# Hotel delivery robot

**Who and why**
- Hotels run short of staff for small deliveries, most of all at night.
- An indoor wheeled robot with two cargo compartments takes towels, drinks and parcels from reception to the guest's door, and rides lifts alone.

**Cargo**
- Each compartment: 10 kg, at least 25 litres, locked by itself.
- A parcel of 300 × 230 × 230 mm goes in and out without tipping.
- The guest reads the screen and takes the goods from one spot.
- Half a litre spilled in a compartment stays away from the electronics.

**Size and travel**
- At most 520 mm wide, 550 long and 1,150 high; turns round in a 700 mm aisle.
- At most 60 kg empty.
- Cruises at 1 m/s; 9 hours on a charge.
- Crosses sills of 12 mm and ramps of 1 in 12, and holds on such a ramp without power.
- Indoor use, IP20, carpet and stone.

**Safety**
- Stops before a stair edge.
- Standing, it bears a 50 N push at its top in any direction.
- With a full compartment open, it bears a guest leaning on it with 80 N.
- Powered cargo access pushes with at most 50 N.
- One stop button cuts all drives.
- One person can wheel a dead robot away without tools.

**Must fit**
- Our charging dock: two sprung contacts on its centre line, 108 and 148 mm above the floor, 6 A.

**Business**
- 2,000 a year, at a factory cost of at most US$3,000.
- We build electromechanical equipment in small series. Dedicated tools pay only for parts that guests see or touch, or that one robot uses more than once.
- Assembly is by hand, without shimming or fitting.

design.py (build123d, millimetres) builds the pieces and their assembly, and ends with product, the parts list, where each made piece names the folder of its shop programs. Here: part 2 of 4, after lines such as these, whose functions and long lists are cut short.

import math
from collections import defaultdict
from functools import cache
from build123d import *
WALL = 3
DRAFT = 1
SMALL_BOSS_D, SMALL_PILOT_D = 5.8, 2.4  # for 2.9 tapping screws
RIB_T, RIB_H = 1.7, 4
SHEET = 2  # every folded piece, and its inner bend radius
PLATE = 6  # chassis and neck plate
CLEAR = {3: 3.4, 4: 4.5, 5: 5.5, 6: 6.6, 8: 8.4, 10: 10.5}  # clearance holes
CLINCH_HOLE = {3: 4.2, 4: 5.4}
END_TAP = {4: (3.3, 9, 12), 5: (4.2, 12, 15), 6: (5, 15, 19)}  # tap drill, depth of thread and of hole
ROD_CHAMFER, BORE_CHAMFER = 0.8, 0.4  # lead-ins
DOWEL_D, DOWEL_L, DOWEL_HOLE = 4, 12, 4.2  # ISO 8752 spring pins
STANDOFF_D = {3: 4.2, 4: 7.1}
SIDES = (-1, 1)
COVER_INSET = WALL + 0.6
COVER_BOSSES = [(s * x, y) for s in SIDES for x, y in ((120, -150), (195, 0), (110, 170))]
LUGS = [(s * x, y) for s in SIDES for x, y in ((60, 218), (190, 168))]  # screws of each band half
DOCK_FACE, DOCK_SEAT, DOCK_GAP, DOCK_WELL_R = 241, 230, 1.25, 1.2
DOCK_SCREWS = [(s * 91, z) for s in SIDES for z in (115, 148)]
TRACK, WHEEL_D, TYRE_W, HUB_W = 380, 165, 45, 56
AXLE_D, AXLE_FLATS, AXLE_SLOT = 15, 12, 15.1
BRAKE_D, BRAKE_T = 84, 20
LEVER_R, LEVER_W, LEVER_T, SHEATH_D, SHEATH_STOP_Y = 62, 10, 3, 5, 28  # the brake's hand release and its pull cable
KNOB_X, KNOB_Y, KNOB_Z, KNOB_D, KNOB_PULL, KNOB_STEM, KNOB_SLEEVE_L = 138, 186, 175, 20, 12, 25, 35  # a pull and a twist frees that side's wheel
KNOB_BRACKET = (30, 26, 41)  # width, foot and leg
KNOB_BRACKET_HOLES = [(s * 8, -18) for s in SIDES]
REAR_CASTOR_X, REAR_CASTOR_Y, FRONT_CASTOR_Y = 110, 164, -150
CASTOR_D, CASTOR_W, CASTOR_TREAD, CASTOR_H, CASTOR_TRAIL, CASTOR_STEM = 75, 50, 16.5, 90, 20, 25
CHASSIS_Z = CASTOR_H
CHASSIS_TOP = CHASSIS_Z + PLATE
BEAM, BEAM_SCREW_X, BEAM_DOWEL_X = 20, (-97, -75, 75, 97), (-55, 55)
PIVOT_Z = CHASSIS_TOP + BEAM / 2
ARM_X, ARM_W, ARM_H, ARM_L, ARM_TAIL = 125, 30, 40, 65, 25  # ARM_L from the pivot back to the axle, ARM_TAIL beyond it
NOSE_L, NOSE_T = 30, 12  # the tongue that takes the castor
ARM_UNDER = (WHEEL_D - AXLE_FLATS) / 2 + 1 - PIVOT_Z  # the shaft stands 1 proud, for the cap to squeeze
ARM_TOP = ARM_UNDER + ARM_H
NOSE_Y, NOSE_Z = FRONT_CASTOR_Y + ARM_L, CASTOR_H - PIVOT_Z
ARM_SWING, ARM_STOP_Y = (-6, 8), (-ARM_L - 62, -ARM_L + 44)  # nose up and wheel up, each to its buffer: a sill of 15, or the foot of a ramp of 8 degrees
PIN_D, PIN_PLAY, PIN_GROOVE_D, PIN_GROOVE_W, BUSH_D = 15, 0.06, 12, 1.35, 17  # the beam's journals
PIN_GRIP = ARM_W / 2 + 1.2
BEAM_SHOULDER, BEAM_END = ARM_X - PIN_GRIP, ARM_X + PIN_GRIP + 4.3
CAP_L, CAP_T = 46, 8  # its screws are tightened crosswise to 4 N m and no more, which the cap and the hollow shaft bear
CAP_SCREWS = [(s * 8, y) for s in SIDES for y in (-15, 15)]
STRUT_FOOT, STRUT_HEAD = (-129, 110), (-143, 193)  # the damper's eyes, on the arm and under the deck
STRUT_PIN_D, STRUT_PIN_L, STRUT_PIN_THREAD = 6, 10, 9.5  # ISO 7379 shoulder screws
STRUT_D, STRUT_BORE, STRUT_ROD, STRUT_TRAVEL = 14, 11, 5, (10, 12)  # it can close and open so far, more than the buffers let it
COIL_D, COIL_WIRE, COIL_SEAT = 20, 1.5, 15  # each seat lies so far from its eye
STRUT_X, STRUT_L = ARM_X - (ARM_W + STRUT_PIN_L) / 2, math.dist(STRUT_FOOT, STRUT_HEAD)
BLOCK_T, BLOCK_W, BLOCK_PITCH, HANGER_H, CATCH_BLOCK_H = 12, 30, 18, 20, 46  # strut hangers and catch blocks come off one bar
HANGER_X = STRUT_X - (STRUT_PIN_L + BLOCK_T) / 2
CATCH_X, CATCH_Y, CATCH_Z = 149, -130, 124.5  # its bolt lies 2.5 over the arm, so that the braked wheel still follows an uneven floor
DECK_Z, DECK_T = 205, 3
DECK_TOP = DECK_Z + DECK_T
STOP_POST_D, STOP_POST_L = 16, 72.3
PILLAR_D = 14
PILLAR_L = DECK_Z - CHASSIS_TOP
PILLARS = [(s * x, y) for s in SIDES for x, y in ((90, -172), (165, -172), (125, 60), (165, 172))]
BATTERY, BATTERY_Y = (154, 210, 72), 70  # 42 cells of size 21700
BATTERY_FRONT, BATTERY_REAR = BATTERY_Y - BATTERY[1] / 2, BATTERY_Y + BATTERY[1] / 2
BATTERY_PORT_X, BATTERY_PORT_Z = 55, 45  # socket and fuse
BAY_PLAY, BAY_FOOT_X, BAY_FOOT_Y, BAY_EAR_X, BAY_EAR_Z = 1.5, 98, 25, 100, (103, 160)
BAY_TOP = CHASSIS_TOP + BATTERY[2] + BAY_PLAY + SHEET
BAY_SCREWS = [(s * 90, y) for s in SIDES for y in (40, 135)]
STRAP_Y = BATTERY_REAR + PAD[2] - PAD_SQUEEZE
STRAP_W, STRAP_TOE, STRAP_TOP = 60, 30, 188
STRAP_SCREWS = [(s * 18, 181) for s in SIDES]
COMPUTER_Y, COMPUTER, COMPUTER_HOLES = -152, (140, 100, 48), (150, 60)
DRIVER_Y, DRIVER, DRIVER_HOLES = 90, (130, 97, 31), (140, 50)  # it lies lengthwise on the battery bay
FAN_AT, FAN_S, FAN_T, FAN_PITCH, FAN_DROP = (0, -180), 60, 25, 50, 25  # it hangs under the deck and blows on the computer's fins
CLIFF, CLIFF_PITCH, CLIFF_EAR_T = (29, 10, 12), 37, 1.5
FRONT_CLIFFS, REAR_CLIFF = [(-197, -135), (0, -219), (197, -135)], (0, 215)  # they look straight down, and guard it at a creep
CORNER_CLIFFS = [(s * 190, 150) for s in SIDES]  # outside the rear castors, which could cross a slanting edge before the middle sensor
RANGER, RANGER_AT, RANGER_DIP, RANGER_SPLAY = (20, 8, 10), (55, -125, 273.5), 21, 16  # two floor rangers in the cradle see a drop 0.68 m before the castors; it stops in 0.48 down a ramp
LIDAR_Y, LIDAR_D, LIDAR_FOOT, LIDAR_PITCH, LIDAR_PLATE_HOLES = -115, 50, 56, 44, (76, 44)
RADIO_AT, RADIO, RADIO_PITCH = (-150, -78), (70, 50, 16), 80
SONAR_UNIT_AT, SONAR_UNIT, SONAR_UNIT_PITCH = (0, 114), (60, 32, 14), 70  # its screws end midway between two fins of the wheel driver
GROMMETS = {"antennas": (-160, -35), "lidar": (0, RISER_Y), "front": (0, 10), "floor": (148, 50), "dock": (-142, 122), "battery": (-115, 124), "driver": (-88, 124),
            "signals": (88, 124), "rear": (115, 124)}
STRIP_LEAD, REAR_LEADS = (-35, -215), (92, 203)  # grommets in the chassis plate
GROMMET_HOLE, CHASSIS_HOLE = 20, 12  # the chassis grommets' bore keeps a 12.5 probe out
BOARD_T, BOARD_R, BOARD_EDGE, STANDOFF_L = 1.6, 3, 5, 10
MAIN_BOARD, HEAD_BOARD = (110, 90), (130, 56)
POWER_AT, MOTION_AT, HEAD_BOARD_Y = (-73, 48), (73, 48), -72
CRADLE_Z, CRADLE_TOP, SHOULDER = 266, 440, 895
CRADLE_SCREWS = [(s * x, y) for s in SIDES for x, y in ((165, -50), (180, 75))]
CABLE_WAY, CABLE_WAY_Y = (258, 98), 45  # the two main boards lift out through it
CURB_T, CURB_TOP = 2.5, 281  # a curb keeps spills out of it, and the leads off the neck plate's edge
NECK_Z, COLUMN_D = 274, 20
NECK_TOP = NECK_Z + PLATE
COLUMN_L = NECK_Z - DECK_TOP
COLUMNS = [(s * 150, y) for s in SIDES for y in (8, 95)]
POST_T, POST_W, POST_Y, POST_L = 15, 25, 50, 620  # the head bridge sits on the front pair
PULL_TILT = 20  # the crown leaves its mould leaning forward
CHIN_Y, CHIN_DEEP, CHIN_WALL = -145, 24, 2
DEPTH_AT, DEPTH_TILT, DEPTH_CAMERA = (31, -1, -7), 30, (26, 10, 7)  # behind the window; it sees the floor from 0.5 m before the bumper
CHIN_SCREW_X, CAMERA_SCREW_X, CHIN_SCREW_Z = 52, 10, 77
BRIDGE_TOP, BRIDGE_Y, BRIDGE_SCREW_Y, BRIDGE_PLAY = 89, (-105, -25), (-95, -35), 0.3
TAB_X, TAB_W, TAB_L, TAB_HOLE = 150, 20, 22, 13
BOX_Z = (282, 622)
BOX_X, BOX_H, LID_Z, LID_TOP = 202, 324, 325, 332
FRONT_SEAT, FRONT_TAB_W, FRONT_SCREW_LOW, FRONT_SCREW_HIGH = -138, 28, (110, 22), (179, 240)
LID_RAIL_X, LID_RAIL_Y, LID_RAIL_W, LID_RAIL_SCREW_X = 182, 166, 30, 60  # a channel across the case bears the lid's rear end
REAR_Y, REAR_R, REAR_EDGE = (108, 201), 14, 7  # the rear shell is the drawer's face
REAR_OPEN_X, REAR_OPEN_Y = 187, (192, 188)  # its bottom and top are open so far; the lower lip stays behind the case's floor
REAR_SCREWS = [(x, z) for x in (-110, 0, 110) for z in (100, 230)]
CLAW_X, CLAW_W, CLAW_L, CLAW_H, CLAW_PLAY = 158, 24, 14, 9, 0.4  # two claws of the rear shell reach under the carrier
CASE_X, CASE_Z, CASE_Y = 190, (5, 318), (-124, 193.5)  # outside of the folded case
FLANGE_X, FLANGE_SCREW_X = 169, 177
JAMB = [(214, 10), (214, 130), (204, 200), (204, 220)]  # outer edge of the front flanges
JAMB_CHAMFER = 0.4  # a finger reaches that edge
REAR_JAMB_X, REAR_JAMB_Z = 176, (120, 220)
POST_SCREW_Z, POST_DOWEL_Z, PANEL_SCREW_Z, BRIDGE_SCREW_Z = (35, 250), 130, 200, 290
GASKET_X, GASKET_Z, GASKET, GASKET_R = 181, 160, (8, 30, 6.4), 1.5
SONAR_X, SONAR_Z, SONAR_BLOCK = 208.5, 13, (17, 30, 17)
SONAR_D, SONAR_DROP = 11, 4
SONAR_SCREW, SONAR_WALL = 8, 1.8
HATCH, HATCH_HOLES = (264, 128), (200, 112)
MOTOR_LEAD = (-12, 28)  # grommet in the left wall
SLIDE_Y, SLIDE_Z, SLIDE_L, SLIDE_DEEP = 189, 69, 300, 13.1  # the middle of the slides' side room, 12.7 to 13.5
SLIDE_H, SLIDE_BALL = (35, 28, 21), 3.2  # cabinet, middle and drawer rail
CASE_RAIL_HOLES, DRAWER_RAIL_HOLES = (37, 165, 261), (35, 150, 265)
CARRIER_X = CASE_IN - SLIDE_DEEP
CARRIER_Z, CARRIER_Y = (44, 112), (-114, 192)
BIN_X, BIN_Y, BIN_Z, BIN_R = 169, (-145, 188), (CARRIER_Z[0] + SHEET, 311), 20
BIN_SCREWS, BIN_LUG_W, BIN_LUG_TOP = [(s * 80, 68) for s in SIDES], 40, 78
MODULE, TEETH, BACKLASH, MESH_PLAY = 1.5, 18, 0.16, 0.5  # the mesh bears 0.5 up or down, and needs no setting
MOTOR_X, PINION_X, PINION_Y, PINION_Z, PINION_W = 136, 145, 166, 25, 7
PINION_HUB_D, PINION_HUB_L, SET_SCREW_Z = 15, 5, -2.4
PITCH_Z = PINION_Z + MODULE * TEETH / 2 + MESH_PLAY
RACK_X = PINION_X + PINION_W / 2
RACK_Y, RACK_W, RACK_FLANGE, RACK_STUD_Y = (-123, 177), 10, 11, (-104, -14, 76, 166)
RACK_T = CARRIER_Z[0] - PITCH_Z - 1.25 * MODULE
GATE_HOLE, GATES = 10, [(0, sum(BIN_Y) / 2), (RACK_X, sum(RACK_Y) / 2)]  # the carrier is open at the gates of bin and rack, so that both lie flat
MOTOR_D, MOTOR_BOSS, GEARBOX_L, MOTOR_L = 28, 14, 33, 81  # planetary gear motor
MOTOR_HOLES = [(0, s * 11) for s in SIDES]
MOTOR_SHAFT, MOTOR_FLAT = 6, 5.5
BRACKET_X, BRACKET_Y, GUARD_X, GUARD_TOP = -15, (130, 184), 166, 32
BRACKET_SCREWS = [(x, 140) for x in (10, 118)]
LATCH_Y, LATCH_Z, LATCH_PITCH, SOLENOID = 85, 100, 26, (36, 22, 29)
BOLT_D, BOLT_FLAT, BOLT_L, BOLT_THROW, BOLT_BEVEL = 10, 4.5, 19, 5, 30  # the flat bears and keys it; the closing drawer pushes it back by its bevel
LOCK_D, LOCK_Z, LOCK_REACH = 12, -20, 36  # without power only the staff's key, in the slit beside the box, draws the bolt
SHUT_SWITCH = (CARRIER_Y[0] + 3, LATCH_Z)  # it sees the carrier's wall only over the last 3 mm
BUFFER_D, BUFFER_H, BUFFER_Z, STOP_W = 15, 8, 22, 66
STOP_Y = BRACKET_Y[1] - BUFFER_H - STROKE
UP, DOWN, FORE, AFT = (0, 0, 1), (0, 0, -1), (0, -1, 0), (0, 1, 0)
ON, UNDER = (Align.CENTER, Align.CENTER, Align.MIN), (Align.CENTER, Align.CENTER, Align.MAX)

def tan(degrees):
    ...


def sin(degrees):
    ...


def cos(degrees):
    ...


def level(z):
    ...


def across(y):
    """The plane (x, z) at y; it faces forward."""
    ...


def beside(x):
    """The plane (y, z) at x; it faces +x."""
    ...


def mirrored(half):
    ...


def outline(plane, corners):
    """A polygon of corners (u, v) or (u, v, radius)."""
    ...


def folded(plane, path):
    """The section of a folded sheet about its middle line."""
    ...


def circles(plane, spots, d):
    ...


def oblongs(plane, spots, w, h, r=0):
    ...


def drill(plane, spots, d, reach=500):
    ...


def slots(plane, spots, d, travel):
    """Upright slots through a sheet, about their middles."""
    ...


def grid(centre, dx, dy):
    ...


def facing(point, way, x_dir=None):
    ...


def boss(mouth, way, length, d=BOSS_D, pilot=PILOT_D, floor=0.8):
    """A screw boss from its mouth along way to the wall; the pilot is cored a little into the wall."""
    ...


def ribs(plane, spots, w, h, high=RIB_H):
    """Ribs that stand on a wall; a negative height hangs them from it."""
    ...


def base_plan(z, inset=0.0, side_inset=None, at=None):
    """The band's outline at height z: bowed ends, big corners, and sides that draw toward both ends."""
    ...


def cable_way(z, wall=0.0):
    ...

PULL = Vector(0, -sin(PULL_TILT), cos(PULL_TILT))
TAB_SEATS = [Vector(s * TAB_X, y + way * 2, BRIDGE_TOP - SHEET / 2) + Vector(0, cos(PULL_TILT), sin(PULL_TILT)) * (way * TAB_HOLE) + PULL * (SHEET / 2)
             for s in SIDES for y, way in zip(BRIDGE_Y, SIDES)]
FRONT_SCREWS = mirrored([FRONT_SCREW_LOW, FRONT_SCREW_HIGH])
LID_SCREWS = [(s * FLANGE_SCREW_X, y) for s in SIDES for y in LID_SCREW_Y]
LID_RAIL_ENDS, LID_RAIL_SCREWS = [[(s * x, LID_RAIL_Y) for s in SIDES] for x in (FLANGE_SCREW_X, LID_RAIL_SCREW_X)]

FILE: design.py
def rear_body(inset):
    with BuildPart() as body:
        view = oblongs(across(REAR_Y[0]), [(0, BOX_H / 2)], 2 * (BOX_X - inset), BOX_H - 2 * inset, REAR_R - inset)
        extrude(view, REAR_Y[0] - REAR_Y[1] + inset, taper=DRAFT)
        fillet(body.edges().group_by(Axis.Y)[-1], REAR_EDGE - inset)
    return body.part


def rear_opening():
    """It leaves the open bin free above, and clears the case's floor below."""
    with BuildPart() as opening:
        for way, y in zip(SIDES, REAR_OPEN_Y):
            extrude(outline(level(BOX_H / 2), mirrored([(REAR_OPEN_X, REAR_Y[0] - 1, 0), (REAR_OPEN_X - 4, y, 8)])), way * BOX_H)
    return opening.part


def bin_end(end, z):
    """The outside of the bin's front (-1) or rear (1) wall at a height."""
    return BIN_Y[end > 0] + end * (z - BIN_Z[0]) * tan(DRAFT)


def rear_claws():
    """Ribbed ledges with a lead-in; they hold the drawer's face down on the carrier."""
    wall, top = REAR_Y[1] - WALL, CARRIER_Z[0] - CLAW_PLAY
    tip = wall - CLAW_L
    with BuildPart() as claws:
        ribs(across(wall), [(s * CLAW_X, top - RIB_T / 2) for s in SIDES], CLAW_W, RIB_T, CLAW_L)
        ribs(across(wall), [(s * CLAW_X + k * CLAW_W / 3, top - (CLAW_H + RIB_T / 2) / 2) for s in SIDES for k in (-1, 0, 1)], RIB_T, CLAW_H - RIB_T / 2, CLAW_L)
        extrude(outline(beside(0), [(tip, top), (tip, top - RIB_T / 2), (tip + 4, top)]), BOX_X, both=True, mode=Mode.SUBTRACT)
    return claws.part


def make_rear_shell():
    with BuildPart() as shell:
        add(rear_body(0))
        add(rear_body(WALL), mode=Mode.SUBTRACT)
        add(rear_opening(), mode=Mode.SUBTRACT)
        ribs(across(REAR_Y[1] - WALL), [(x, BOX_H / 2) for x in (-130, -45, 45, 130)], RIB_T, BOX_H - 40)
        add(rear_claws())
        for x, z in REAR_SCREWS:
            mouth = bin_end(1, z + SMALL_BOSS_D / 2)
            boss((x, mouth, z), AFT, REAR_Y[1] - WALL - mouth, SMALL_BOSS_D, SMALL_PILOT_D)
    return shell.part


def sonar_body(inset):
    w, h, deep = SONAR_BLOCK
    with BuildPart() as body:
        extrude(oblongs(level(0), [(0, 0)], w - 2 * inset, h - 2 * inset, 3.2 - inset), deep - inset, taper=DRAFT)
        fillet(body.edges().group_by(Axis.Z)[-1], 2.2 - inset)
    return body.part


def make_sensor_block():
    with BuildPart() as block:
        add(sonar_body(0))
        add(sonar_body(SONAR_WALL), mode=Mode.SUBTRACT)
        drill(level(SONAR_BLOCK[2]), [(0, -SONAR_DROP)], SONAR_D + 0.2, SONAR_WALL)
        boss((0, SONAR_SCREW, 0), UP, SONAR_BLOCK[2] - SONAR_WALL, SMALL_BOSS_D, SMALL_PILOT_D, 0.3)
    return block.part


# ======== Chassis and suspension

REAR_CASTORS = [(s * REAR_CASTOR_X, REAR_CASTOR_Y) for s in SIDES]
BEAM_SCREWS = [(x, -ARM_L) for x in BEAM_SCREW_X]
BEAM_DOWELS = [(x, -ARM_L) for x in BEAM_DOWEL_X]
ARM_STOPS = [(s * ARM_X, y) for s in SIDES for y in ARM_STOP_Y]
DRIVER_STUDS = grid((0, DRIVER_Y), *DRIVER_HOLES[::-1])
HANGER_SCREWS = grid((0, STRUT_HEAD[0]), 2 * HANGER_X, BLOCK_PITCH)
CATCH_SCREWS = grid((0, CATCH_Y), 2 * CATCH_X, BLOCK_PITCH)
STRUT_TAP = (STRUT_FOOT[0] + ARM_L, STRUT_FOOT[1] - PIVOT_Z)
HANGER_PIN_Z, CATCH_BORE_Z = DECK_Z - STRUT_HEAD[1], CATCH_Z - CHASSIS_TOP
KNOB_SCREWS = [(s * KNOB_X + x, KNOB_Y + y) for s in SIDES for x, y in KNOB_BRACKET_HOLES]


def ears(spots, pitch):
    return [(x + s * pitch / 2, y) for x, y in spots for s in SIDES]


def board_holes(centre, size):
    return grid(centre, size[0] - 2 * BOARD_EDGE, size[1] - 2 * BOARD_EDGE)


def chassis_taps():
    return {3: ears([*FRONT_CLIFFS, *CORNER_CLIFFS, REAR_CLIFF], CLIFF_PITCH), 4: grid((0, COMPUTER_Y), *COMPUTER_HOLES),
            5: BAY_SCREWS + BEAM_SCREWS + [(x, s * y) for x, y in LUGS for s in SIDES]}


def make_chassis_plate():
    """Its edge backs the band against kicks."""
    inner, slot, hub, outer = ARM_X - ARM_W / 2 - 2, ARM_X + ARM_W / 2 + 2, (TRACK - HUB_W) / 2 - 3, (TRACK + HUB_W) / 2 + 3
    nose, wheel, brake = FRONT_CASTOR_Y - NOSE_L / 2 - 4, WHEEL_D / 2 + 7, BRAKE_D / 2 + 6
    lead = [(inner, 10, 2), (inner - 22, 10, 6), (inner - 22, -10, 6), (inner, -10, 2)]  # the motor's lead rises through here
    eye = [(inner - deep, STRUT_FOOT[0] + y, r) for deep, y, r in ((0, 12, 2), (15, 12, 6), (15, -12, 6), (0, -12, 2))]  # the strut's foot dips in here
    window = [(inner, nose, 3), (slot, nose, 3), (slot, -wheel, 4), (outer, -wheel, 8), (outer, wheel, 8), (hub, wheel, 6), (hub, brake, 4), (inner, brake, 4), *lead, *eye]
    with BuildPart() as plate:
        extrude(base_plan(CHASSIS_TOP, WALL + 0.8, at=0), PLATE)
        for s in SIDES:
            extrude(outline(level(0), [(s * x, y, r) for x, y, r in window]), PLATE, mode=Mode.SUBTRACT)
        extrude(oblongs(level(0), FRONT_CLIFFS + CORNER_CLIFFS, CLIFF[0] + 1, CLIFF[1] + 1, 3), PLATE, mode=Mode.SUBTRACT)
        extrude(oblongs(level(0), [(0, STRAP_Y + SHEET - PLATE / 2)], STRAP_TOE + 5, PLATE, 2), PLATE, mode=Mode.SUBTRACT)  # the battery strap hooks in here
        drill(level(0), REAR_CASTORS, CLEAR[10])
        drill(level(0), [STRIP_LEAD, REAR_LEADS], CHASSIS_HOLE)
        drill(level(0), PILLARS, CLEAR[6])
        drill(level(0), CATCH_SCREWS, CLEAR[5])
        drill(level(0), BEAM_DOWELS, DOWEL_D)
        for d, spots in chassis_taps().items():
            drill(level(0), spots, d)
    return plate.part


def make_battery_bay():
    """A tunnel with a stop at its front; at the rear a tab for the strap, and two ears for the dock panel."""
    half, front, rear = SHEET / 2, BATTERY_FRONT + SHEET, STRAP_Y - 2 * SHEET
    side, roof, foot = BATTERY[0] / 2 + BAY_PLAY + half, BAY_TOP - half, CHASSIS_TOP + half
    with BuildPart() as bay:
        extrude(folded(across(rear), mirrored([(side, CHASSIS_TOP + 2 * SHEET), (side, roof)])), rear - front)
        extrude(folded(beside(0), [(front + 10, roof), (BATTERY_FRONT - half, roof), (BATTERY_FRONT - half, roof - 40)]), STRAP_W, both=True)
        extrude(folded(beside(0), [(rear - 10, roof), (STRAP_Y - half, roof), (STRAP_Y - half, STRAP_TOP)]), STRAP_W / 2, both=True)
        for s in SIDES:
            extrude(folded(across(rear), [(s * side, foot + 10), (s * side, foot), (s * BAY_FOOT_X, foot)]), rear - BAY_FOOT_Y)
            extrude(folded(level(BAY_EAR_Z[0]), [(s * side, rear - 10), (s * side, DOCK_SEAT - half), (s * BAY_EAR_X, DOCK_SEAT - half)]), BAY_EAR_Z[1] - BAY_EAR_Z[0])
        drill(level(foot), BAY_SCREWS, CLEAR[5], SHEET)
        drill(level(roof), DRIVER_STUDS, 3, SHEET)
        drill(across(STRAP_Y), STRAP_SCREWS, CLINCH_HOLE[4], SHEET)
        drill(across(DOCK_SEAT), DOCK_SCREWS, CLINCH_HOLE[4], SHEET)
    return bay.part


def make_battery_strap():
    """Its toe ends on y = 0, and y is up."""
    with BuildPart() as strap:
        extrude(outline(level(0), mirrored([(STRAP_TOE / 2, 0, 2), (STRAP_TOE / 2, PLATE + 1, 1), (STRAP_W / 2, PLATE + 1, 3), (STRAP_W / 2, STRAP_TOP - CHASSIS_Z, 4)])), SHEET)
        drill(level(0), [(x, z - CHASSIS_Z) for x, z in STRAP_SCREWS], CLEAR[4])
    return strap.part


def make_suspension_arm():
    """The origin is on its pivot."""
    tip, neck, tail = NOSE_Y - NOSE_L / 2, NOSE_Y + NOSE_L / 2, ARM_L + ARM_TAIL
    view = [(tip, NOSE_Z), (neck, NOSE_Z), (neck, ARM_UNDER), (tail, ARM_UNDER), (tail, ARM_TOP), (neck, ARM_TOP), (neck, NOSE_Z + NOSE_T), (tip, NOSE_Z + NOSE_T)]
    with BuildPart() as arm:
        extrude(outline(beside(0), view), ARM_W / 2, both=True)
        drill(beside(0), [(0, 0)], BUSH_D)
        chamfer(arm.edges().filter_by(GeomType.CIRCLE), BORE_CHAMFER)
        drill(level(0), [(0, NOSE_Y)], CLEAR[10])
        drill(beside(0), [STRUT_TAP], END_TAP[5][0])
        for s in SIDES:  # tapped from both faces, so that one arm serves either side
            tapped_end((s * ARM_W / 2, *STRUT_TAP), (-s, 0, 0), 5)
        with Locations((0, ARM_L, (WHEEL_D + AXLE_FLATS) / 2 - PIVOT_Z)):
            Box(ARM_W, AXLE_SLOT, AXLE_FLATS, align=UNDER, mode=Mode.SUBTRACT)
        for x, y in CAP_SCREWS:
            tapped_end((x, ARM_L + y, ARM_UNDER), UP, 6)
    return arm.part


def make_axle_cap():
    with BuildPart() as cap:
        extrude(oblongs(level(0), [(0, 0)], ARM_W, CAP_L, 4), CAP_T)
        drill(level(0), CAP_SCREWS, CLEAR[6])
    return cap.part


def make_pivot_beam():
    """One bar carries both arms, which keeps the wheels parallel."""
    with BuildPart() as beam:
        extrude(circles(beside(0), [(0, 0)], PIN_D - PIN_PLAY), BEAM_END, both=True)
        chamfer(beam.edges().filter_by(GeomType.CIRCLE), ROD_CHAMFER)
        Box(2 * BEAM_SHOULDER, BEAM, BEAM)
        with Locations(*[facing((s * (ARM_X + PIN_GRIP), 0, 0), (s, 0, 0)) for s in SIDES]):  # grooves for DIN 6799 clips
            Cylinder(PIN_D, PIN_GROOVE_W, align=ON, mode=Mode.SUBTRACT)
            Cylinder(PIN_GROOVE_D / 2, PIN_GROOVE_W, align=ON)
        drill(level(0), [(x, 0) for x in BEAM_SCREW_X], CLEAR[5])
        drill(level(0), [(x, 0) for x in BEAM_DOWEL_X], DOWEL_HOLE)
    return beam.part


def tapped_end(mouth, way, d):
    core, thread, hole = END_TAP[d]
    with Locations(facing(mouth, way)):
        Cylinder(d / 2, thread, align=ON, mode=Mode.SUBTRACT)
        Cylinder(core / 2, hole, align=ON, mode=Mode.SUBTRACT)


def spacer(d, length, foot=6, head=6):
    with BuildPart() as rod:
        Cylinder(d / 2, length, align=ON)
        chamfer(rod.edges().filter_by(GeomType.CIRCLE), ROD_CHAMFER)
        tapped_end((0, 0, 0), UP, foot)
        tapped_end((0, 0, length), DOWN, head)
    return rod.part


def make_pillar():
    return spacer(PILLAR_D, PILLAR_L)


def make_neck_column():
    return spacer(COLUMN_D, COLUMN_L)


def make_stop_post():
    return spacer(STOP_POST_D, STOP_POST_L, foot=4)


def bar_block(high):
    """A length of flat bar with two tapped holes in the end that it stands on."""
    with BuildPart() as block:
        Box(BLOCK_T, BLOCK_W, high, align=ON)
        for s in SIDES:
            tapped_end((0, s * BLOCK_PITCH / 2, 0), UP, 5)
    return block.part


def make_strut_hanger():
    with BuildPart() as hanger:
        add(bar_block(HANGER_H))
        drill(beside(0), [(0, HANGER_PIN_Z)], 5)
    return hanger.part


def make_catch_block():
    """Its reamed bore takes the arm's push off the solenoid."""
    with BuildPart() as block:
        add(bar_block(CATCH_BLOCK_H))
        drill(beside(0), [(0, CATCH_BORE_Z)], BOLT_D)
        chamfer(block.edges(Select.LAST).filter_by(GeomType.CIRCLE), BORE_CHAMFER)
        drill(beside(0), [(0, CATCH_BORE_Z + s * LATCH_PITCH / 2) for s in SIDES], CLEAR[3])
    return block.part


def make_knob_bracket():
    """It hangs under the deck; the origin is on the outer corner of its bend."""
    (wide, foot, leg), half = KNOB_BRACKET, SHEET / 2
    with BuildPart() as bracket:
        extrude(folded(beside(0), [(-foot, -half), (-half, -half), (-half, -leg)]), wide / 2, both=True)
        drill(level(0), KNOB_BRACKET_HOLES, CLEAR[3])
        drill(across(0), [(0, KNOB_Z - DECK_Z)], CLEAR[10])
    return bracket.part


DECK_STANDOFFS = board_holes(POWER_AT, MAIN_BOARD) + board_holes(MOTION_AT, MAIN_BOARD)
LIDAR_SCREWS = grid((0, LIDAR_Y), LIDAR_PITCH, LIDAR_PITCH)
LIDAR_PLATE_SCREWS = grid((0, LIDAR_Y), *LIDAR_PLATE_HOLES)
RADIO_SCREWS = ears([RADIO_AT], RADIO_PITCH)
SONAR_UNIT_SCREWS = ears([SONAR_UNIT_AT], SONAR_UNIT_PITCH)
FAN_SCREWS = grid(FAN_AT, FAN_PITCH, FAN_PITCH)

def make_base_deck():
    with BuildPart() as deck:
        extrude(base_plan(DECK_TOP, COVER_INSET + WALL + 3, at=0), DECK_T)
        drill(level(0), PILLARS + COLUMNS + ARM_STOPS, CLEAR[6])
        drill(level(0), HANGER_SCREWS, CLEAR[5])
        drill(level(0), COVER_BOSSES, CLEAR[4])
        extrude(oblongs(level(0), [(0, LIDAR_Y)], LIDAR_FOOT + 2, LIDAR_FOOT + 2, 6), DECK_T, mode=Mode.SUBTRACT)
        drill(level(0), DECK_STANDOFFS + RADIO_SCREWS + SONAR_UNIT_SCREWS + LIDAR_PLATE_SCREWS + KNOB_SCREWS, CLINCH_HOLE[3])
        drill(level(0), FAN_SCREWS, STANDOFF_D[4])
        drill(level(0), list(GROMMETS.values()), GROMMET_HOLE)
    return deck.part


def make_lidar_plate():
    with BuildPart() as plate:
        extrude(oblongs(level(0), [(0, 0)], LIDAR_PLATE_HOLES[0] + 14, LIDAR_FOOT + 10, 5), SHEET)
        drill(level(0), grid((0, 0), LIDAR_PITCH, LIDAR_PITCH) + grid((0, 0), *LIDAR_PLATE_HOLES), CLEAR[3])
    return plate.part


def bare_board(size):
    with BuildPart() as board:
        extrude(oblongs(level(0), [(0, 0)], *size, BOARD_R), BOARD_T)
        drill(level(0), board_holes((0, 0), size), 3.2)
    return board.part


def make_power_board():
    return bare_board(MAIN_BOARD)


def make_motion_board():
    return bare_board(MAIN_BOARD)


def make_head_board():
    return bare_board(HEAD_BOARD)


# ======== Upper frame

POSTS = grid((0, 0), 2 * CASE_X + POST_T, 2 * POST_Y)
POST_TAPS = [z0 + z - NECK_TOP for z0 in BOX_Z for z in POST_SCREW_Z]
POST_HOLES = [z0 + PANEL_SCREW_Z - NECK_TOP for z0 in BOX_Z]
POST_DOWELS = [z0 + POST_DOWEL_Z - NECK_TOP for z0 in BOX_Z]


def make_neck_plate():
    edge = CASE_X + POST_T + 2
    with BuildPart() as plate:
        extrude(outline(level(0), mirrored([(edge, -POST_Y - 18, 6), (edge, POST_Y + 18, 10), (165, 118, 10)])), PLATE)
        extrude(cable_way(0, CURB_T + 0.6), PLATE, mode=Mode.SUBTRACT)
        extrude(oblongs(level(0), POSTS, CLEAR[6] + 1, CLEAR[6], 3), PLATE, mode=Mode.SUBTRACT)  # slots: the cases set the posts' distance
        drill(level(0), COLUMNS, CLEAR[6])
        drill(level(0), CRADLE_SCREWS, 4)
    return plate.part


def make_post():
    with BuildPart() as post:
        Box(POST_T, POST_W, POST_L, align=ON)
        tapped_end((0, 0, 0), UP, 6)
        drill(beside(0), [(0, z) for z in POST_TAPS], 5)
        drill(beside(0), [(0, z) for z in POST_HOLES], CLEAR[4])
        drill(beside(0), [(0, z) for z in POST_DOWELS], DOWEL_D)
    return post.part


CASE_RAIL_SCREWS = [(SLIDE_Y - y, SLIDE_Z) for y in CASE_RAIL_HOLES]
DRAWER_RAIL_SCREWS = [(SLIDE_Y - y, SLIDE_Z) for y in DRAWER_RAIL_HOLES]
POST_SCREWS = [(s * POST_Y, z) for s in SIDES for z in POST_SCREW_Z]
PANEL_SCREWS = [(s * POST_Y, PANEL_SCREW_Z) for s in SIDES]
BRIDGE_SCREWS = [(y, BRIDGE_SCREW_Z) for y in BRIDGE_SCREW_Y]
MOTOR_SCREWS = [(PINION_Y + y, PINION_Z + z) for z, y in MOTOR_HOLES]
LATCH_SCREWS = [(LATCH_Y + s * LATCH_PITCH / 2, LATCH_Z) for s in SIDES]
RACK_STUDS = [(RACK_X + (RACK_W + RACK_FLANGE) / 2, y) for y in RACK_STUD_Y]
HATCH_SCREWS = grid((0, CABLE_WAY_Y), *HATCH_HOLES)


def folded_case():
    (low, top), (front, back), mid, half = CASE_Z, CASE_Y, CASE_X - SHEET / 2, SHEET / 2
    with BuildPart() as case:
        extrude(folded(across(back - 2 * SHEET), mirrored([(FLANGE_X, top - half), (mid, top - half), (mid, low + half)])), back - front - 4 * SHEET)
        for s in SIDES:
            extrude(folded(level(JAMB[0][1]), [(s * mid, front + 10), (s * mid, front + half), (s * JAMB[0][0], front + half)]), JAMB[-1][1] - JAMB[0][1])
            extrude(outline(across(front), [(s * x, z) for x, z in [*JAMB[1:], (JAMB[0][0], JAMB[-1][1])]]), -SHEET, mode=Mode.SUBTRACT)
            extrude(folded(level(REAR_JAMB_Z[0]), [(s * mid, back - 10), (s * mid, back - half), (s * REAR_JAMB_X, back - half)]), REAR_JAMB_Z[1] - REAR_JAMB_Z[0])
            x, z = FRONT_SCREW_HIGH  # tabs for the front shell
            extrude(folded(level(z), [(s * mid, front + 10), (s * mid, FRONT_SEAT + half), (s * (x - 6), FRONT_SEAT + half)]), FRONT_TAB_W / 2, both=True)
            x, z = FRONT_SCREW_LOW
            extrude(folded(beside(s * x), [(front + 10, low + half), (FRONT_SEAT + half, low + half), (FRONT_SEAT + half, z + 8)]), FRONT_TAB_W / 2, both=True)
        drill(beside(0), CASE_RAIL_SCREWS, CLINCH_HOLE[4])
        drill(beside(0), POST_SCREWS, CLEAR[5])
        drill(beside(0), [(s * POST_Y, POST_DOWEL_Z) for s in SIDES], DOWEL_HOLE)
        drill(beside(0), PANEL_SCREWS + BRIDGE_SCREWS, CLEAR[4])
        drill(beside(mid), [MOTOR_LEAD], GROMMET_HOLE, SHEET)
        drill(beside(-mid), LATCH_SCREWS, CLEAR[3], SHEET)
        drill(beside(-mid), [(LATCH_Y, LATCH_Z)], CLEAR[10], SHEET)
        drill(beside(-mid), [SHUT_SWITCH], CLEAR[8], SHEET)
        extrude(cable_way(low), SHEET, mode=Mode.SUBTRACT)
        drill(level(low), BRACKET_SCREWS + HATCH_SCREWS, CLINCH_HOLE[4], SHEET)
        drill(level(low), COLUMNS, 13, SHEET)  # the four screws that hold the body on the base go in through these
        drill(level(top), LID_SCREWS + LID_RAIL_ENDS, CLEAR[4], SHEET)
        drill(across(FRONT_SEAT), FRONT_SCREWS, CLEAR[4], SHEET)
        drill(across(front), [(s * SONAR_X, SONAR_Z + SONAR_SCREW) for s in SIDES], CLEAR[3], SHEET)
    return case.part


def make_box_case():
    with BuildPart() as case:
        add(folded_case())
        edges = case.edges().filter_by_position(Axis.Y, CASE_Y[0] - 0.01, CASE_Y[0] + 0.01)
        chamfer([e for e in edges if abs(e.center().X) > JAMB[-1][0] - 0.01 and e.bounding_box().size.Z > JAMB[0][1]], JAMB_CHAMFER)
    return case.part


def make_lid_rail():
    """It lies on the case's flanges, and the lid lies on its two legs."""
    leg = (LID_RAIL_W - SHEET) / 2
    with BuildPart() as rail:
        extrude(folded(beside(0), mirrored([(leg, LID_TOP - WALL - CASE_Z[1]), (leg, SHEET / 2)])), LID_RAIL_X, both=True)
        drill(level(0), [(x, 0) for x, _ in LID_RAIL_ENDS + LID_RAIL_SCREWS], CLEAR[4])
    return rail.part


def make_hatch():
    with BuildPart() as hatch:
        extrude(oblongs(level(0), [(0, 0)], *HATCH, 8), SHEET)
        drill(level(0), grid((0, 0), *HATCH_HOLES), CLEAR[4])
    return hatch.part


def make_gasket():
    with BuildPart() as strip:
        extrude(oblongs(level(0), [(0, 0)], *GASKET[:2], GASKET_R), GASKET[2])
    return strip.part


def make_head_bridge():
    mid, leg, foot = BRIDGE_TOP - SHEET / 2, CASE_X + BRIDGE_PLAY + SHEET / 2, BOX_Z[1] + BRIDGE_SCREW_Z - SHOULDER
    chin = CHIN_Y + CHIN_DEEP + SHEET / 2
    with BuildPart() as bridge:
        extrude(folded(across(BRIDGE_Y[1]), mirrored([(leg, NECK_TOP + POST_L - SHOULDER), (leg, mid)])), BRIDGE_Y[1] - BRIDGE_Y[0])
        extrude(folded(beside(0), [(BRIDGE_Y[0] + 5, mid), (chin, mid), (chin, CHIN_SCREW_Z - 9)]), CHIN_SCREW_X + 6, both=True)
        for s in SIDES:
            for y, way in zip(BRIDGE_Y, SIDES):
                tab = [(y - way * 5, mid), (y + way * 2, mid), (y + way * (2 + TAB_L * cos(PULL_TILT)), mid + way * TAB_L * sin(PULL_TILT))]
                extrude(folded(beside(s * TAB_X), tab), TAB_W / 2, both=True)
        for seat in TAB_SEATS:
            drill(Plane(seat, z_dir=PULL), [(0, 0)], CLEAR[4], SHEET)
        drill(beside(0), [(y, foot) for y in BRIDGE_SCREW_Y], CLINCH_HOLE[4])
        drill(level(mid), board_holes((0, HEAD_BOARD_Y), HEAD_BOARD), CLINCH_HOLE[3], SHEET)
        drill(across(chin), [(s * x, CHIN_SCREW_Z) for s in SIDES for x in (CHIN_SCREW_X, CAMERA_SCREW_X)], CLEAR[3], SHEET)
        slots(across(chin), [(x, CHIN_SCREW_Z - 8) for x in (0, DEPTH_AT[0])], 7, 12)  # the cameras' leads are laid in from the edge
    return bridge.part


# ======== Drawer

def make_carrier():
    (low, top), (front, back), half = CARRIER_Z, CARRIER_Y, SHEET / 2
    lug = bin_end(-1, BIN_LUG_TOP) - half
    with BuildPart() as carrier:
        extrude(folded(across(back), mirrored([(CARRIER_X - half, top), (CARRIER_X - half, low + half)])), back - front)
        fillet(carrier.edges().filter_by(Axis.X).group_by(Axis.Z)[-1], 4)
        extrude(oblongs(level(low), [(0, front)], STOP_W + 3 * SHEET, 2 * (STOP_Y + 2 * SHEET - front), 1), SHEET, mode=Mode.SUBTRACT)
        extrude(folded(beside(0), [(STOP_Y + 10, low + half), (STOP_Y - half, low + half), (STOP_Y - half, BUFFER_Z - 4)]), STOP_W / 2, both=True)  # the stop
        for x, _ in BIN_SCREWS:
            extrude(folded(beside(x), [(front + 10, low + half), (lug, low + half), (lug, BIN_LUG_TOP)]), BIN_LUG_W / 2, both=True)
        drill(across(lug), BIN_SCREWS, CLINCH_HOLE[4], SHEET)
        drill(level(low), BRACKET_SCREWS, 14)  # the motor bracket is screwed down through these
        drill(level(low), RACK_STUDS, 3)
        drill(level(low), GATES, GATE_HOLE)
        drill(beside(0), DRAWER_RAIL_SCREWS, CLINCH_HOLE[4])
        slots(beside(half - CARRIER_X), [(LATCH_Y, LATCH_Z)], BOLT_D + 1.5, 2)
    return carrier.part


def make_motor_bracket():
    """A foot on the case's floor, a cheek for the motor, and a rear wall that carries the buffer and guards the pinion."""
    (front, rear), half, floor = BRACKET_Y, SHEET / 2, CASE_Z[0] + 1.5 * SHEET
    edge, cheek = MOTOR_X - SHEET, MOTOR_D + 2
    with BuildPart() as bracket:
        extrude(folded(beside(BRACKET_X), [(front, floor), (rear + half, floor), (rear + half, GUARD_TOP)]), edge - BRACKET_X)
        extrude(outline(across(rear + SHEET), [(edge, floor + 6), (GUARD_X, floor + 6, 2), (GUARD_X, GUARD_TOP, 2), (edge, GUARD_TOP)]), SHEET)
        extrude(folded(across(PINION_Y), [(edge - 10, floor), (MOTOR_X + half, floor), (MOTOR_X + half, PINION_Z + MOTOR_D / 2)]), cheek / 2, both=True)
        drill(beside(MOTOR_X), [(PINION_Y, PINION_Z)], MOTOR_BOSS + 0.2, SHEET)
        drill(beside(MOTOR_X), MOTOR_SCREWS, CLEAR[3], SHEET)
        drill(level(floor), BRACKET_SCREWS, CLEAR[4])
        drill(across(rear), [(0, BUFFER_Z)], CLINCH_HOLE[4], SHEET)
    return bracket.part


def bin_body(inset):
    with BuildPart() as body:
        floor = oblongs(level(inset), [(0, sum(BIN_Y) / 2)], 2 * (BIN_X - inset), BIN_Y[1] - BIN_Y[0] - 2 * inset, BIN_R - inset)
        extrude(floor, BIN_Z[1] - BIN_Z[0] - inset, taper=-DRAFT)
        fillet(body.edges().group_by(Axis.Z)[0], 9 - inset)
    return body.part


BIN_HOLES = [(y, [(x, z - BIN_Z[0]) for x, z in screws], CLEAR[d]) for y, screws, d in zip(BIN_Y, (BIN_SCREWS, REAR_SCREWS), (4, 3))]


def make_bin():
    with BuildPart() as tub:
        add(bin_body(0))
        add(bin_body(WALL), mode=Mode.SUBTRACT)
        for y, spots, d in BIN_HOLES:
            drill(across(y), spots, d, 10)
    return tub.part


def rack_span():
    return RACK_Y[0] - PINION_Y, RACK_Y[1] - PINION_Y


def make_rack():
    """Its back lies on z = 0 and its teeth point down, with a gap under the origin."""
    pitch, line, (start, end) = math.pi * MODULE, PITCH_Z - CARRIER_Z[0], rack_span()
    half, tip = lambda z: pitch / 4 - BACKLASH / 4 + (z - line) * tan(20), line - MODULE
    teeth = [((k + 0.5) * pitch + s * half(z), z) for k in range(math.ceil(start / pitch), math.floor(end / pitch)) for s, z in ((-1, -RACK_T), (-1, tip), (1, tip), (1, -RACK_T))]
    with BuildPart() as rack:
        extrude(outline(beside(0), [(teeth[0][0], 0), *teeth, (teeth[-1][0], 0)]), RACK_W / 2, both=True)
        extrude(oblongs(level(0), [(0, (start + end) / 2)], RACK_W, end - start), tip - 1, taper=DRAFT, mode=Mode.INTERSECT)
        extrude(oblongs(level(0), [(RACK_FLANGE / 2, (start + end) / 2)], RACK_W + RACK_FLANGE, end - start), -RACK_T, taper=DRAFT)
        drill(level(0), [(x - RACK_X, y - PINION_Y) for x, y in RACK_STUDS], CLEAR[3] + 0.2)
    return rack.part


def make_pinion():
    pitch_r = MODULE * TEETH / 2
    base_r, tip_r, root_r = pitch_r * cos(20), pitch_r + MODULE, pitch_r - 1.25 * MODULE
    involute = lambda r: math.degrees(math.tan(math.acos(base_r / r)) - math.acos(base_r / r))
    half = lambda r: 90 / TEETH - math.degrees(BACKLASH / 4 / pitch_r) + involute(pitch_r) - involute(max(r, base_r))
    spot = lambda k, s, r: (r * cos(360 * k / TEETH + s * half(r)), r * sin(360 * k / TEETH + s * half(r)))
    with BuildPart() as pinion:
        with BuildSketch():
            with BuildLine():
                for k in range(TEETH):
                    for s in SIDES:
                        Line(spot(k, s, root_r), spot(k, s, base_r))
                        Spline([spot(k, s, base_r + (tip_r - base_r) * f) for f in (0, 0.15, 0.42, 0.7, 1)])
                    ThreePointArc(spot(k, -1, tip_r), spot(k, 0, tip_r), spot(k, 1, tip_r))
                    ThreePointArc(spot(k, 1, root_r), spot(k + 0.5, 0, root_r), spot(k + 1, -1, root_r))
            make_face()
        extrude(amount=PINION_W)
        Cylinder(PINION_HUB_D / 2, PINION_HUB_L, align=UNDER)
        drill(level(0), [(0, 0)], MOTOR_SHAFT)
        chamfer(pinion.edges().group_by(Axis.Z)[0], BORE_CHAMFER)
        extrude(circles(beside(0), [(0, SET_SCREW_Z)], 3), PINION_HUB_D, mode=Mode.SUBTRACT)  # the set screw bears on the shaft's flat
    return pinion.part


# ======== Bought: hub motor; z points outward from the tyre's middle

def turned(profile):
    with BuildPart() as ring:
        revolve(outline(Plane.XZ, profile), Axis.Z)
    return ring.part


def ring(inner, outer, z0, z1):
    return turned([(inner, z0), (outer, z0), (outer, z1), (inner, z1)])


AXLE_END, BRAKE_BACK = ARM_X - ARM_W / 2 - 1 - TRACK / 2, -HUB_W / 2 - 1 - BRAKE_T
LEVER_Z = BRAKE_BACK + BRAKE_T / 2
STATOR_SLOTS, ROTOR_POLES, HUB_BEARING_Z = 27, 30, 19.5
STATOR_TOOTH, SLOT_R, SLOT_LINER = 6, (40, 56), 0.2


def make_hub_shaft():
    r = AXLE_D / 2
    with BuildPart() as shaft:
        add(turned([(4, AXLE_END), (r, AXLE_END), (r, -15), (10, -15), (10, 15), (r, 15), (r, 24), (0, 24), (0, -5), (4, -5)]))
        with Locations(*[(0, s * (AXLE_FLATS / 2 + 2), AXLE_END) for s in SIDES]):
            Box(AXLE_D, 4, ARM_W + 1, align=ON, mode=Mode.SUBTRACT)
    return shaft.part


def stator_slot(ends=0, flanks=0):
    """A slot between two parallel-sided teeth, drawn in at its ends and flanks."""
    half = lambda r: r * tan(180 / STATOR_SLOTS) - (STATOR_TOOTH / 2 + flanks) / cos(180 / STATOR_SLOTS)
    root, mouth = SLOT_R[0] + ends, SLOT_R[1] - ends
    return [(root, -half(root)), (mouth, -half(mouth)), (mouth, half(mouth)), (root, half(root))]


def make_hub_stator():
    with BuildPart() as stator:
        with BuildSketch():
            Circle(58.5)
            with PolarLocations(0, STATOR_SLOTS):
                Polygon(*stator_slot(), align=None, mode=Mode.SUBTRACT)
            with PolarLocations(57, STATOR_SLOTS):
                Rectangle(4, 2, mode=Mode.SUBTRACT)
            Circle(33, mode=Mode.SUBTRACT)
        extrude(amount=12, both=True)
        add(ring(10, 33, -2, 2))
    return stator.part


def make_hub_winding():
    with BuildPart() as winding:
        with BuildSketch():
            with PolarLocations(0, STATOR_SLOTS):
                Polygon(*stator_slot(1, SLOT_LINER), align=None)
        extrude(amount=12, both=True)
        for s in SIDES:
            add(turned([(40, s * 12), (56, s * 12), (56, s * 17, 3), (40, s * 17, 3)]))
    return winding.part


def make_hub_encoder():
    return ring(10, 36, -13.6, -12)


def make_hub_rotor():
    with BuildPart() as rotor:
        add(ring(62, 66, -19, 19))
        with PolarLocations(60.6, ROTOR_POLES):
            Box(3.2, 11, 24)  # magnets
    return rotor.part


def hub_cover(s, middle):
    return turned([(r, s * z) for r, z in [(16, 15), (21, 15), (22, 22), (59, 20.5), (59, 17), (62, 17), (62, 19), (66, 19), (66, 23), (24, 25.5), (20, HUB_W / 2), *middle, (16, 24)]])


def make_hub_inner_cover():
    return hub_cover(-1, [(13, HUB_W / 2), (13, 24)])


def make_hub_outer_cover():
    return hub_cover(1, [(0, HUB_W / 2), (0, 25), (14, 25), (14, 24)])


def make_hub_bearing_inner():
    return ring(AXLE_D / 2, 9.4, -4.5, 4.5)  # 6002


def make_hub_bearing_outer():
    with BuildPart() as bearing:
        add(ring(14, 16, -4.5, 4.5))
        with PolarLocations(11.85, 9):
            Sphere(2.4, rotation=(0, 0, 90))
        for s in SIDES:
            add(ring(9.5, 14, s * 3.5, s * 4.2))  # seals
    return bearing.part


def make_hub_seal():
    r = AXLE_D / 2
    return turned([(r + 0.3, -HUB_W / 2), (13, -HUB_W / 2), (13, -24.3), (r + 0.3, -24.3), (r - 0.7, -25.3), (r - 0.7, -26)])  # its lip presses on the shaft


def make_hub_brake():
    """Magnet, springs and armature, fixed on the shaft, the counter plate, and a stop for the cable's sheath on each side of the lever."""
    r, face = BRAKE_D / 2, BRAKE_BACK + BRAKE_T
    with BuildPart() as brake:
        extrude(oblongs(across(r / 2), [(s * SHEATH_STOP_Y, LEVER_Z) for s in SIDES], 6, 9), r / 2 - LEVER_R - SHEATH_D)
        drill(beside(0), [(LEVER_R, LEVER_Z)], SHEATH_D + 0.2)
        add(turned([(AXLE_D / 2, BRAKE_BACK), (r, BRAKE_BACK, 1), (r, face), (22, face), (22, face - 2), (r - 5, face - 2), (r - 5, face - 5), (AXLE_D / 2, face - 5)]))
        extrude(oblongs(level(LEVER_Z), [(0, r - AXLE_D)], 2 * AXLE_D, 2 * r, AXLE_D - 1), LEVER_T / 2 + 0.05, both=True, mode=Mode.SUBTRACT)
    return brake.part


def make_brake_lever():
    """Turned either way, its ball ramps lift the armature off the disc."""
    with BuildPart() as lever:
        with BuildSketch(level(LEVER_Z)):
            Circle(AXLE_D - 1)
            Rectangle(LEVER_W, LEVER_R + SHEATH_D, align=(Align.CENTER, Align.MIN))
            Circle(AXLE_D / 2 + 0.05, mode=Mode.SUBTRACT)
        extrude(amount=LEVER_T / 2, both=True)
    return lever.part


def make_hub_brake_disc():
    face = BRAKE_BACK + BRAKE_T
    return turned([(14, face - 4.85), (BRAKE_D / 2 - 6, face - 4.85), (BRAKE_D / 2 - 6, face - 2.15), (20, face - 2.15), (20, -HUB_W / 2), (14, -HUB_W / 2)])


def make_tyre():
    return turned([(66, -TYRE_W / 2), (WHEEL_D / 2, -TYRE_W / 2, 11), (WHEEL_D / 2, TYRE_W / 2, 11), (66, TYRE_W / 2)])


# ======== Bought: twist-lock pull cable; it seats on z = 0

def make_release_sleeve():
    bore = SHEATH_D / 2 + 0.05
    return turned([(bore, -KNOB_SLEEVE_L), (4, -KNOB_SLEEVE_L), (4, -10), (5, -10), (5, 0), (8.5, 0), (8.5, 3), (bore, 3)])


def make_release_knob():
    r, stem = KNOB_D / 2, SHEATH_D / 2
    return turned([(0, -KNOB_STEM), (stem, -KNOB_STEM), (stem, 3), (r, 3), (r, 28), (6, 31, 2), (6, 38, 2), (r, 40), (r, 44, 2), (0, 44)])


def make_release_nut():
    return hexagon(14, -SHEET - 4, -SHEET, 10)


# ======== Bought: sprung damper; its foot's eye lies on the x axis, and z points to its head

def strut_end(z, way):
    """An eye with its spring seat."""
    with BuildPart() as end:
        with Locations(facing((0, 0, z), way)):
            add(turned([(0, 0), (4, 0), (4, COIL_SEAT - 2), (COIL_D / 2, COIL_SEAT - 2), (COIL_D / 2, COIL_SEAT), (0, COIL_SEAT)]))
        extrude(circles(beside(0), [(0, z)], STRUT_D), STRUT_PIN_L / 2 - 0.1, both=True)
        drill(beside(0), [(0, z)], STRUT_PIN_D + 0.1)
    return end.part


GLAND_Z, GLAND_L = COIL_SEAT + STRUT_TRAVEL[0], 5


def make_strut_rod():
    piston = GLAND_Z + GLAND_L + STRUT_TRAVEL[1]
    with BuildPart() as rod:
        add(strut_end(0, UP))
        add(ring(0, STRUT_ROD / 2, COIL_SEAT, piston))
        add(ring(0, STRUT_BORE / 2 - 0.03, piston, piston + 4))
    return rod.part


def make_strut_cylinder():
    with BuildPart() as cylinder:
        add(strut_end(STRUT_L, DOWN))
        add(ring(STRUT_BORE / 2, STRUT_D / 2, GLAND_Z, STRUT_L - COIL_SEAT))
        add(ring(STRUT_ROD / 2 + 0.03, STRUT_BORE / 2, GLAND_Z, GLAND_Z + GLAND_L))
    return cylinder.part


def make_strut_spring():
    return ring(COIL_D / 2 - COIL_WIRE, COIL_D / 2, 0, STRUT_L - 2 * COIL_SEAT)


# ======== Bought: castor; it seats on z = 0 and trails toward +x

CASTOR_AXLE = Location((CASTOR_TRAIL, 0, CASTOR_D / 2 - CASTOR_H), (90, 0, 0))
CASTOR_GAP = CASTOR_W - 2 * CASTOR_TREAD


def make_castor_stem():
    with BuildPart() as stem:
        add(turned([(0, -30), (4, -30), (4, 0), (5, 0), (5, CASTOR_STEM - 1), (4, CASTOR_STEM), (0, CASTOR_STEM)]))
        with BuildSketch():
            RegularPolygon(8, 6, major_radius=False)
        extrude(amount=-3)
    return stem.part


def make_castor_hood():
    """It stays inside the treads, so that they meet a sill first."""
    with BuildPart() as hood:
        with BuildSketch(Plane(CASTOR_AXLE)):
            Circle(CASTOR_D / 2 - 2)
            Rectangle(3 * CASTOR_D, 3 * CASTOR_D, align=(Align.CENTER, Align.MAX), mode=Mode.SUBTRACT)
        extrude(amount=CASTOR_GAP / 2, both=True)
        with Locations((0, 0, -3.05)):
            Cylinder(CASTOR_GAP / 2 + 1.5, CASTOR_D / 2, align=UNDER)
        with Locations(CASTOR_AXLE):
            Cylinder(CASTOR_D * 0.2, CASTOR_GAP)
            with Locations(*[(0, 0, s * (CASTOR_W + CASTOR_GAP) / 4) for s in SIDES]):
                Cylinder(CASTOR_D / 2 + 1, CASTOR_TREAD, mode=Mode.SUBTRACT)
            Cylinder(3.1, CASTOR_W, mode=Mode.SUBTRACT)
        Cylinder(4.1, 30.2, align=UNDER, mode=Mode.SUBTRACT)
    return hood.part


def make_castor_wheel():
    inner, outer, r = CASTOR_GAP / 2 + 0.3, CASTOR_W / 2, CASTOR_D / 2
    half = [(3, inner), (r, inner, 2.5), (r, outer, 2.5), (r - 8.5, outer), (r - 8.5, outer - 1.5), (7, outer - 1.5), (7, outer), (0, outer)]
    return turned(half + [(c[0], -c[1], *c[2:]) for c in half[::-1]])


# ======== Bought: ball slide; the case rail's back lies on z = 0 and it opens toward +x

def slide_rail(height, web, lip, turned_in, back, front):
    low = min(web, lip)
    with BuildPart() as rail:
        with BuildSketch(beside(back)):
            with Locations((0, low)):
                Rectangle(height, abs(lip - web), align=(Align.CENTER, Align.MIN))
            with Locations((0, low + (1 if web < lip else -1))):
                Rectangle(height - 2 - 2 * turned_in, abs(lip - web), align=(Align.CENTER, Align.MIN), mode=Mode.SUBTRACT)
            with Locations((0, (web + lip) / 2)):
                Rectangle(height - 2, abs(lip - web) - 2, mode=Mode.SUBTRACT)
        extrude(amount=front - back)
    return rail.part


def ball_rows(x, pair):
    return [Location((x, s * (SLIDE_H[pair] + SLIDE_H[pair + 1] - 2) / 4, 7.6), (0, 90, 0)) for s in SIDES]


def make_case_rail():
    with BuildPart() as rail:
        add(slide_rail(SLIDE_H[0], 0, SLIDE_DEEP - 1.8, 1.5, -SLIDE_L, 0))
        with Locations(*ball_rows(-SLIDE_L / 2, 0)):
            Cylinder(SLIDE_BALL / 2 + 0.05, SLIDE_L + 1, mode=Mode.SUBTRACT)
        with Locations((0.5 - SLIDE_L, 0, 0)):
            Box(1, SLIDE_H[0] / 3, SLIDE_DEEP - 3, align=ON)
        drill(level(0), [(-x, 0) for x in CASE_RAIL_HOLES], CLEAR[4])
    return rail.part


def make_middle_rail():
    with BuildPart() as rail:
        add(slide_rail(SLIDE_H[1], 3.4, SLIDE_DEEP - 1.4, 1.5, 3 - SLIDE_L, -1))
        drill(level(0), [(-x, 0) for x in CASE_RAIL_HOLES], 10)
        with Locations(*ball_rows(-0.74 * SLIDE_L, 0), *ball_rows(-0.26 * SLIDE_L, 1)):
            Cylinder(SLIDE_BALL / 2, 0.44 * SLIDE_L)  # rows of balls
    return rail.part


def make_drawer_rail():
    with BuildPart() as rail:
        add(slide_rail(SLIDE_H[2], SLIDE_DEEP, 5.2, 0, 3 - SLIDE_L, 0))
        with Locations(*ball_rows(-SLIDE_L / 2, 1)):
            Cylinder(SLIDE_BALL / 2 + 0.05, SLIDE_L + 1, mode=Mode.SUBTRACT)
        drill(level(0), [(-x, 0) for x in DRAWER_RAIL_HOLES], CLEAR[4])
    return rail.part


# ======== Bought: drawer motor, latch and end switch; each seats on z = 0

def make_gearbox():
    with BuildPart() as gearbox:
        Cylinder(MOTOR_D / 2, GEARBOX_L, align=UNDER)
        Cylinder(MOTOR_BOSS / 2, SHEET, align=ON)
        drill(level(0), [(0, 0)], MOTOR_SHAFT + 0.1, 12)
        extrude(circles(level(0), MOTOR_HOLES, 3), -5, mode=Mode.SUBTRACT)
    return gearbox.part


def make_drawer_motor():
    r = MOTOR_D / 2 - 0.15
    return turned([(0, -MOTOR_L), (r - 1, -MOTOR_L, 1), (r - 1, 10 - MOTOR_L), (r, 10 - MOTOR_L), (r, -GEARBOX_L), (0, -GEARBOX_L)])  # encoder cap and can


def make_motor_shaft():
    tip = PINION_X + PINION_W - MOTOR_X  # the pinion is set flush with it
    with BuildPart() as shaft:
        add(ring(0, MOTOR_SHAFT / 2, -12, tip))
        chamfer(shaft.edges().filter_by(GeomType.CIRCLE), 0.4)
        with Locations((MOTOR_FLAT, 0, tip)):
            Box(MOTOR_SHAFT, MOTOR_SHAFT, 12, align=UNDER, mode=Mode.SUBTRACT)
    return shaft.part


def bolt_section(z, play):
    with BuildSketch(level(z)) as section:
        Circle(BOLT_D / 2 - play)
        with Locations((play - BOLT_FLAT, 0)):
            Rectangle(BOLT_D, BOLT_D, align=(Align.MAX, Align.CENTER), mode=Mode.SUBTRACT)
    return section.sketch


def make_catch_solenoid():
    with BuildPart() as solenoid:
        extrude(oblongs(level(0), [(0, 0)], *SOLENOID[:2], 3), -SOLENOID[2])
        extrude(bolt_section(0, 0), -6, mode=Mode.SUBTRACT)
        add(ring(0, 5.6, -20 - BOLT_THROW, -6), mode=Mode.SUBTRACT)
        drill(level(0), [(s * LATCH_PITCH / 2, 0) for s in SIDES], 3, 6)
    return solenoid.part


def make_latch_solenoid():
    with BuildPart() as solenoid:
        add(make_catch_solenoid())
        with Locations(facing((LOCK_REACH, 0, LOCK_Z), (1, 0, 0))):
            Cylinder(LOCK_D / 2, LOCK_REACH - SOLENOID[0] / 2, align=UNDER)
            add(ring(2.5, 3.7, -5, 0), mode=Mode.SUBTRACT)  # the tubular key's way
    return solenoid.part


def make_bolt():
    edge = BOLT_D / 2
    with BuildPart() as bolt:
        add(ring(0, 5.5, -20, -6))
        extrude(bolt_section(-6, 0.05), BOLT_L + 6)
        extrude(outline(across(0), [(edge, BOLT_L - BOLT_THROW), (edge, BOLT_L), (edge - BOLT_THROW / tan(BOLT_BEVEL), BOLT_L)]), edge, both=True, mode=Mode.SUBTRACT)
    return bolt.part


def hexagon(flats, z0, z1, bore=0):
    with BuildPart() as nut:
        with BuildSketch(level(z0)):
            RegularPolygon(flats / 2, 6, major_radius=False)
            if bore:
                Circle(bore / 2, mode=Mode.SUBTRACT)
        extrude(amount=z1 - z0)
    return nut.part


def make_end_switch():
    with BuildPart() as switch:
        add(ring(0, 4, -14, SHEET + SLIDE_DEEP - 1.5))
        add(hexagon(13, -4, 0))
    return switch.part

# ======== Bought: supply, controllers and sensors

def make_battery():
    with BuildPart() as pack:
        Box(*BATTERY, align=ON)
        fillet(pack.edges(), 4)
        extrude(oblongs(across(BATTERY[1] / 2), [(s * BATTERY_PORT_X, BATTERY_PORT_Z) for s in SIDES], 22, 12), -8)  # keyed socket, and the fuse's cap
    return pack.part


def finned_case(size, holes, screw):
    w, l, h = size
    with BuildPart() as case:
        extrude(oblongs(level(0), [(0, 0)], w, l, 3), h)
        extrude(oblongs(level(0), [(0, 0)], holes[0] + 10, holes[1] + 16, 3), SHEET)
        drill(level(0), grid((0, 0), *holes), CLEAR[screw])
        with Locations((0, 0, h)):
            with GridLocations(8, 0, int(w / 8) - 1, 1):
                Box(5, l, 8, align=UNDER, mode=Mode.SUBTRACT)
    return case.part


COMPUTER_PORTS = {"radio": -57, "power": -38, "data": -19, "lidar": 0, "video": 19, "depth": 38, "motion": 57}
DRIVER_PORTS = {"motor": -46, "brake": -16, "feed": 34}  # on both sides; the feed is power on the right and CAN on the left
COMPUTER_PORT_Z, DRIVER_PORT_Z = 30, 15


def make_computer():
    with BuildPart() as computer:
        add(finned_case(COMPUTER, COMPUTER_HOLES, 4))
        extrude(oblongs(across(COMPUTER[1] / 2), [(x, COMPUTER_PORT_Z) for x in COMPUTER_PORTS.values()], 15, 12), -3)
    return computer.part


def make_wheel_driver():
    with BuildPart() as driver:
        add(finned_case(DRIVER, DRIVER_HOLES, 3))
        extrude(oblongs(across(0), [(x, DRIVER_PORT_Z) for x in DRIVER_PORTS.values()], 24, 11), DRIVER[1] / 2 + 8, both=True)
    return driver.part


def make_fan():
    with BuildPart() as fan:
        extrude(oblongs(level(0), [(0, 0)], FAN_S, FAN_S, 4), FAN_T)
        drill(level(0), [(0, 0)], FAN_S - 3)
        drill(level(0), grid((0, 0), FAN_PITCH, FAN_PITCH), 4.3)
        Cylinder(15.5, FAN_T - 2, align=ON)
        with PolarLocations(22, 3):
            Box(15, 3, 3, align=ON)
        with Locations((0, 0, 13)):
            with PolarLocations(20, 7):
                Box(14, 17, 1, rotation=(50, 0, 0))
    return fan.part


def make_lidar():
    with BuildPart() as lidar:
        extrude(oblongs(level(0), [(0, 0)], LIDAR_FOOT, LIDAR_FOOT, 6), 20)
        add(turned([(0, 20), (LIDAR_D / 2, 20), (LIDAR_D / 2, 32), (LIDAR_D / 2 - 1, 32), (LIDAR_D / 2 - 3, 55, 3), (0, 55)]))
        drill(level(0), grid((0, 0), LIDAR_PITCH, LIDAR_PITCH), 3, 7)
    return lidar.part


def eared_case(size, pitch):
    with BuildPart() as case:
        extrude(oblongs(level(0), [(0, 0)], *size[:2], 3), size[2])
        extrude(oblongs(level(0), [(0, 0)], pitch + 10, 20, 3), SHEET)
        drill(level(0), ears([(0, 0)], pitch), CLEAR[3])
    return case.part


def make_radio():
    return eared_case(RADIO, RADIO_PITCH)


def make_sonar_controller():
    return eared_case(SONAR_UNIT, SONAR_UNIT_PITCH)


def make_cliff_sensor():
    with BuildPart() as sensor:
        extrude(oblongs(level(0), [(0, 0)], CLIFF_PITCH + 8, CLIFF[1], 3), CLIFF_EAR_T)
        extrude(oblongs(level(0), [(0, 0)], *CLIFF[:2], 3), -CLIFF[2])
        extrude(circles(level(-CLIFF[2]), ears([(0, 0)], 18), 7), -1)  # sender and receiver
        drill(level(0), ears([(0, 0)], CLIFF_PITCH), CLEAR[3])
    return sensor.part


def make_floor_ranger():
    with BuildPart() as ranger:
        Box(*RANGER, align=UNDER)
        extrude(circles(level(0), ears([(0, 0)], 4), 3), 0.5)  # sender and receiver
    return ranger.part
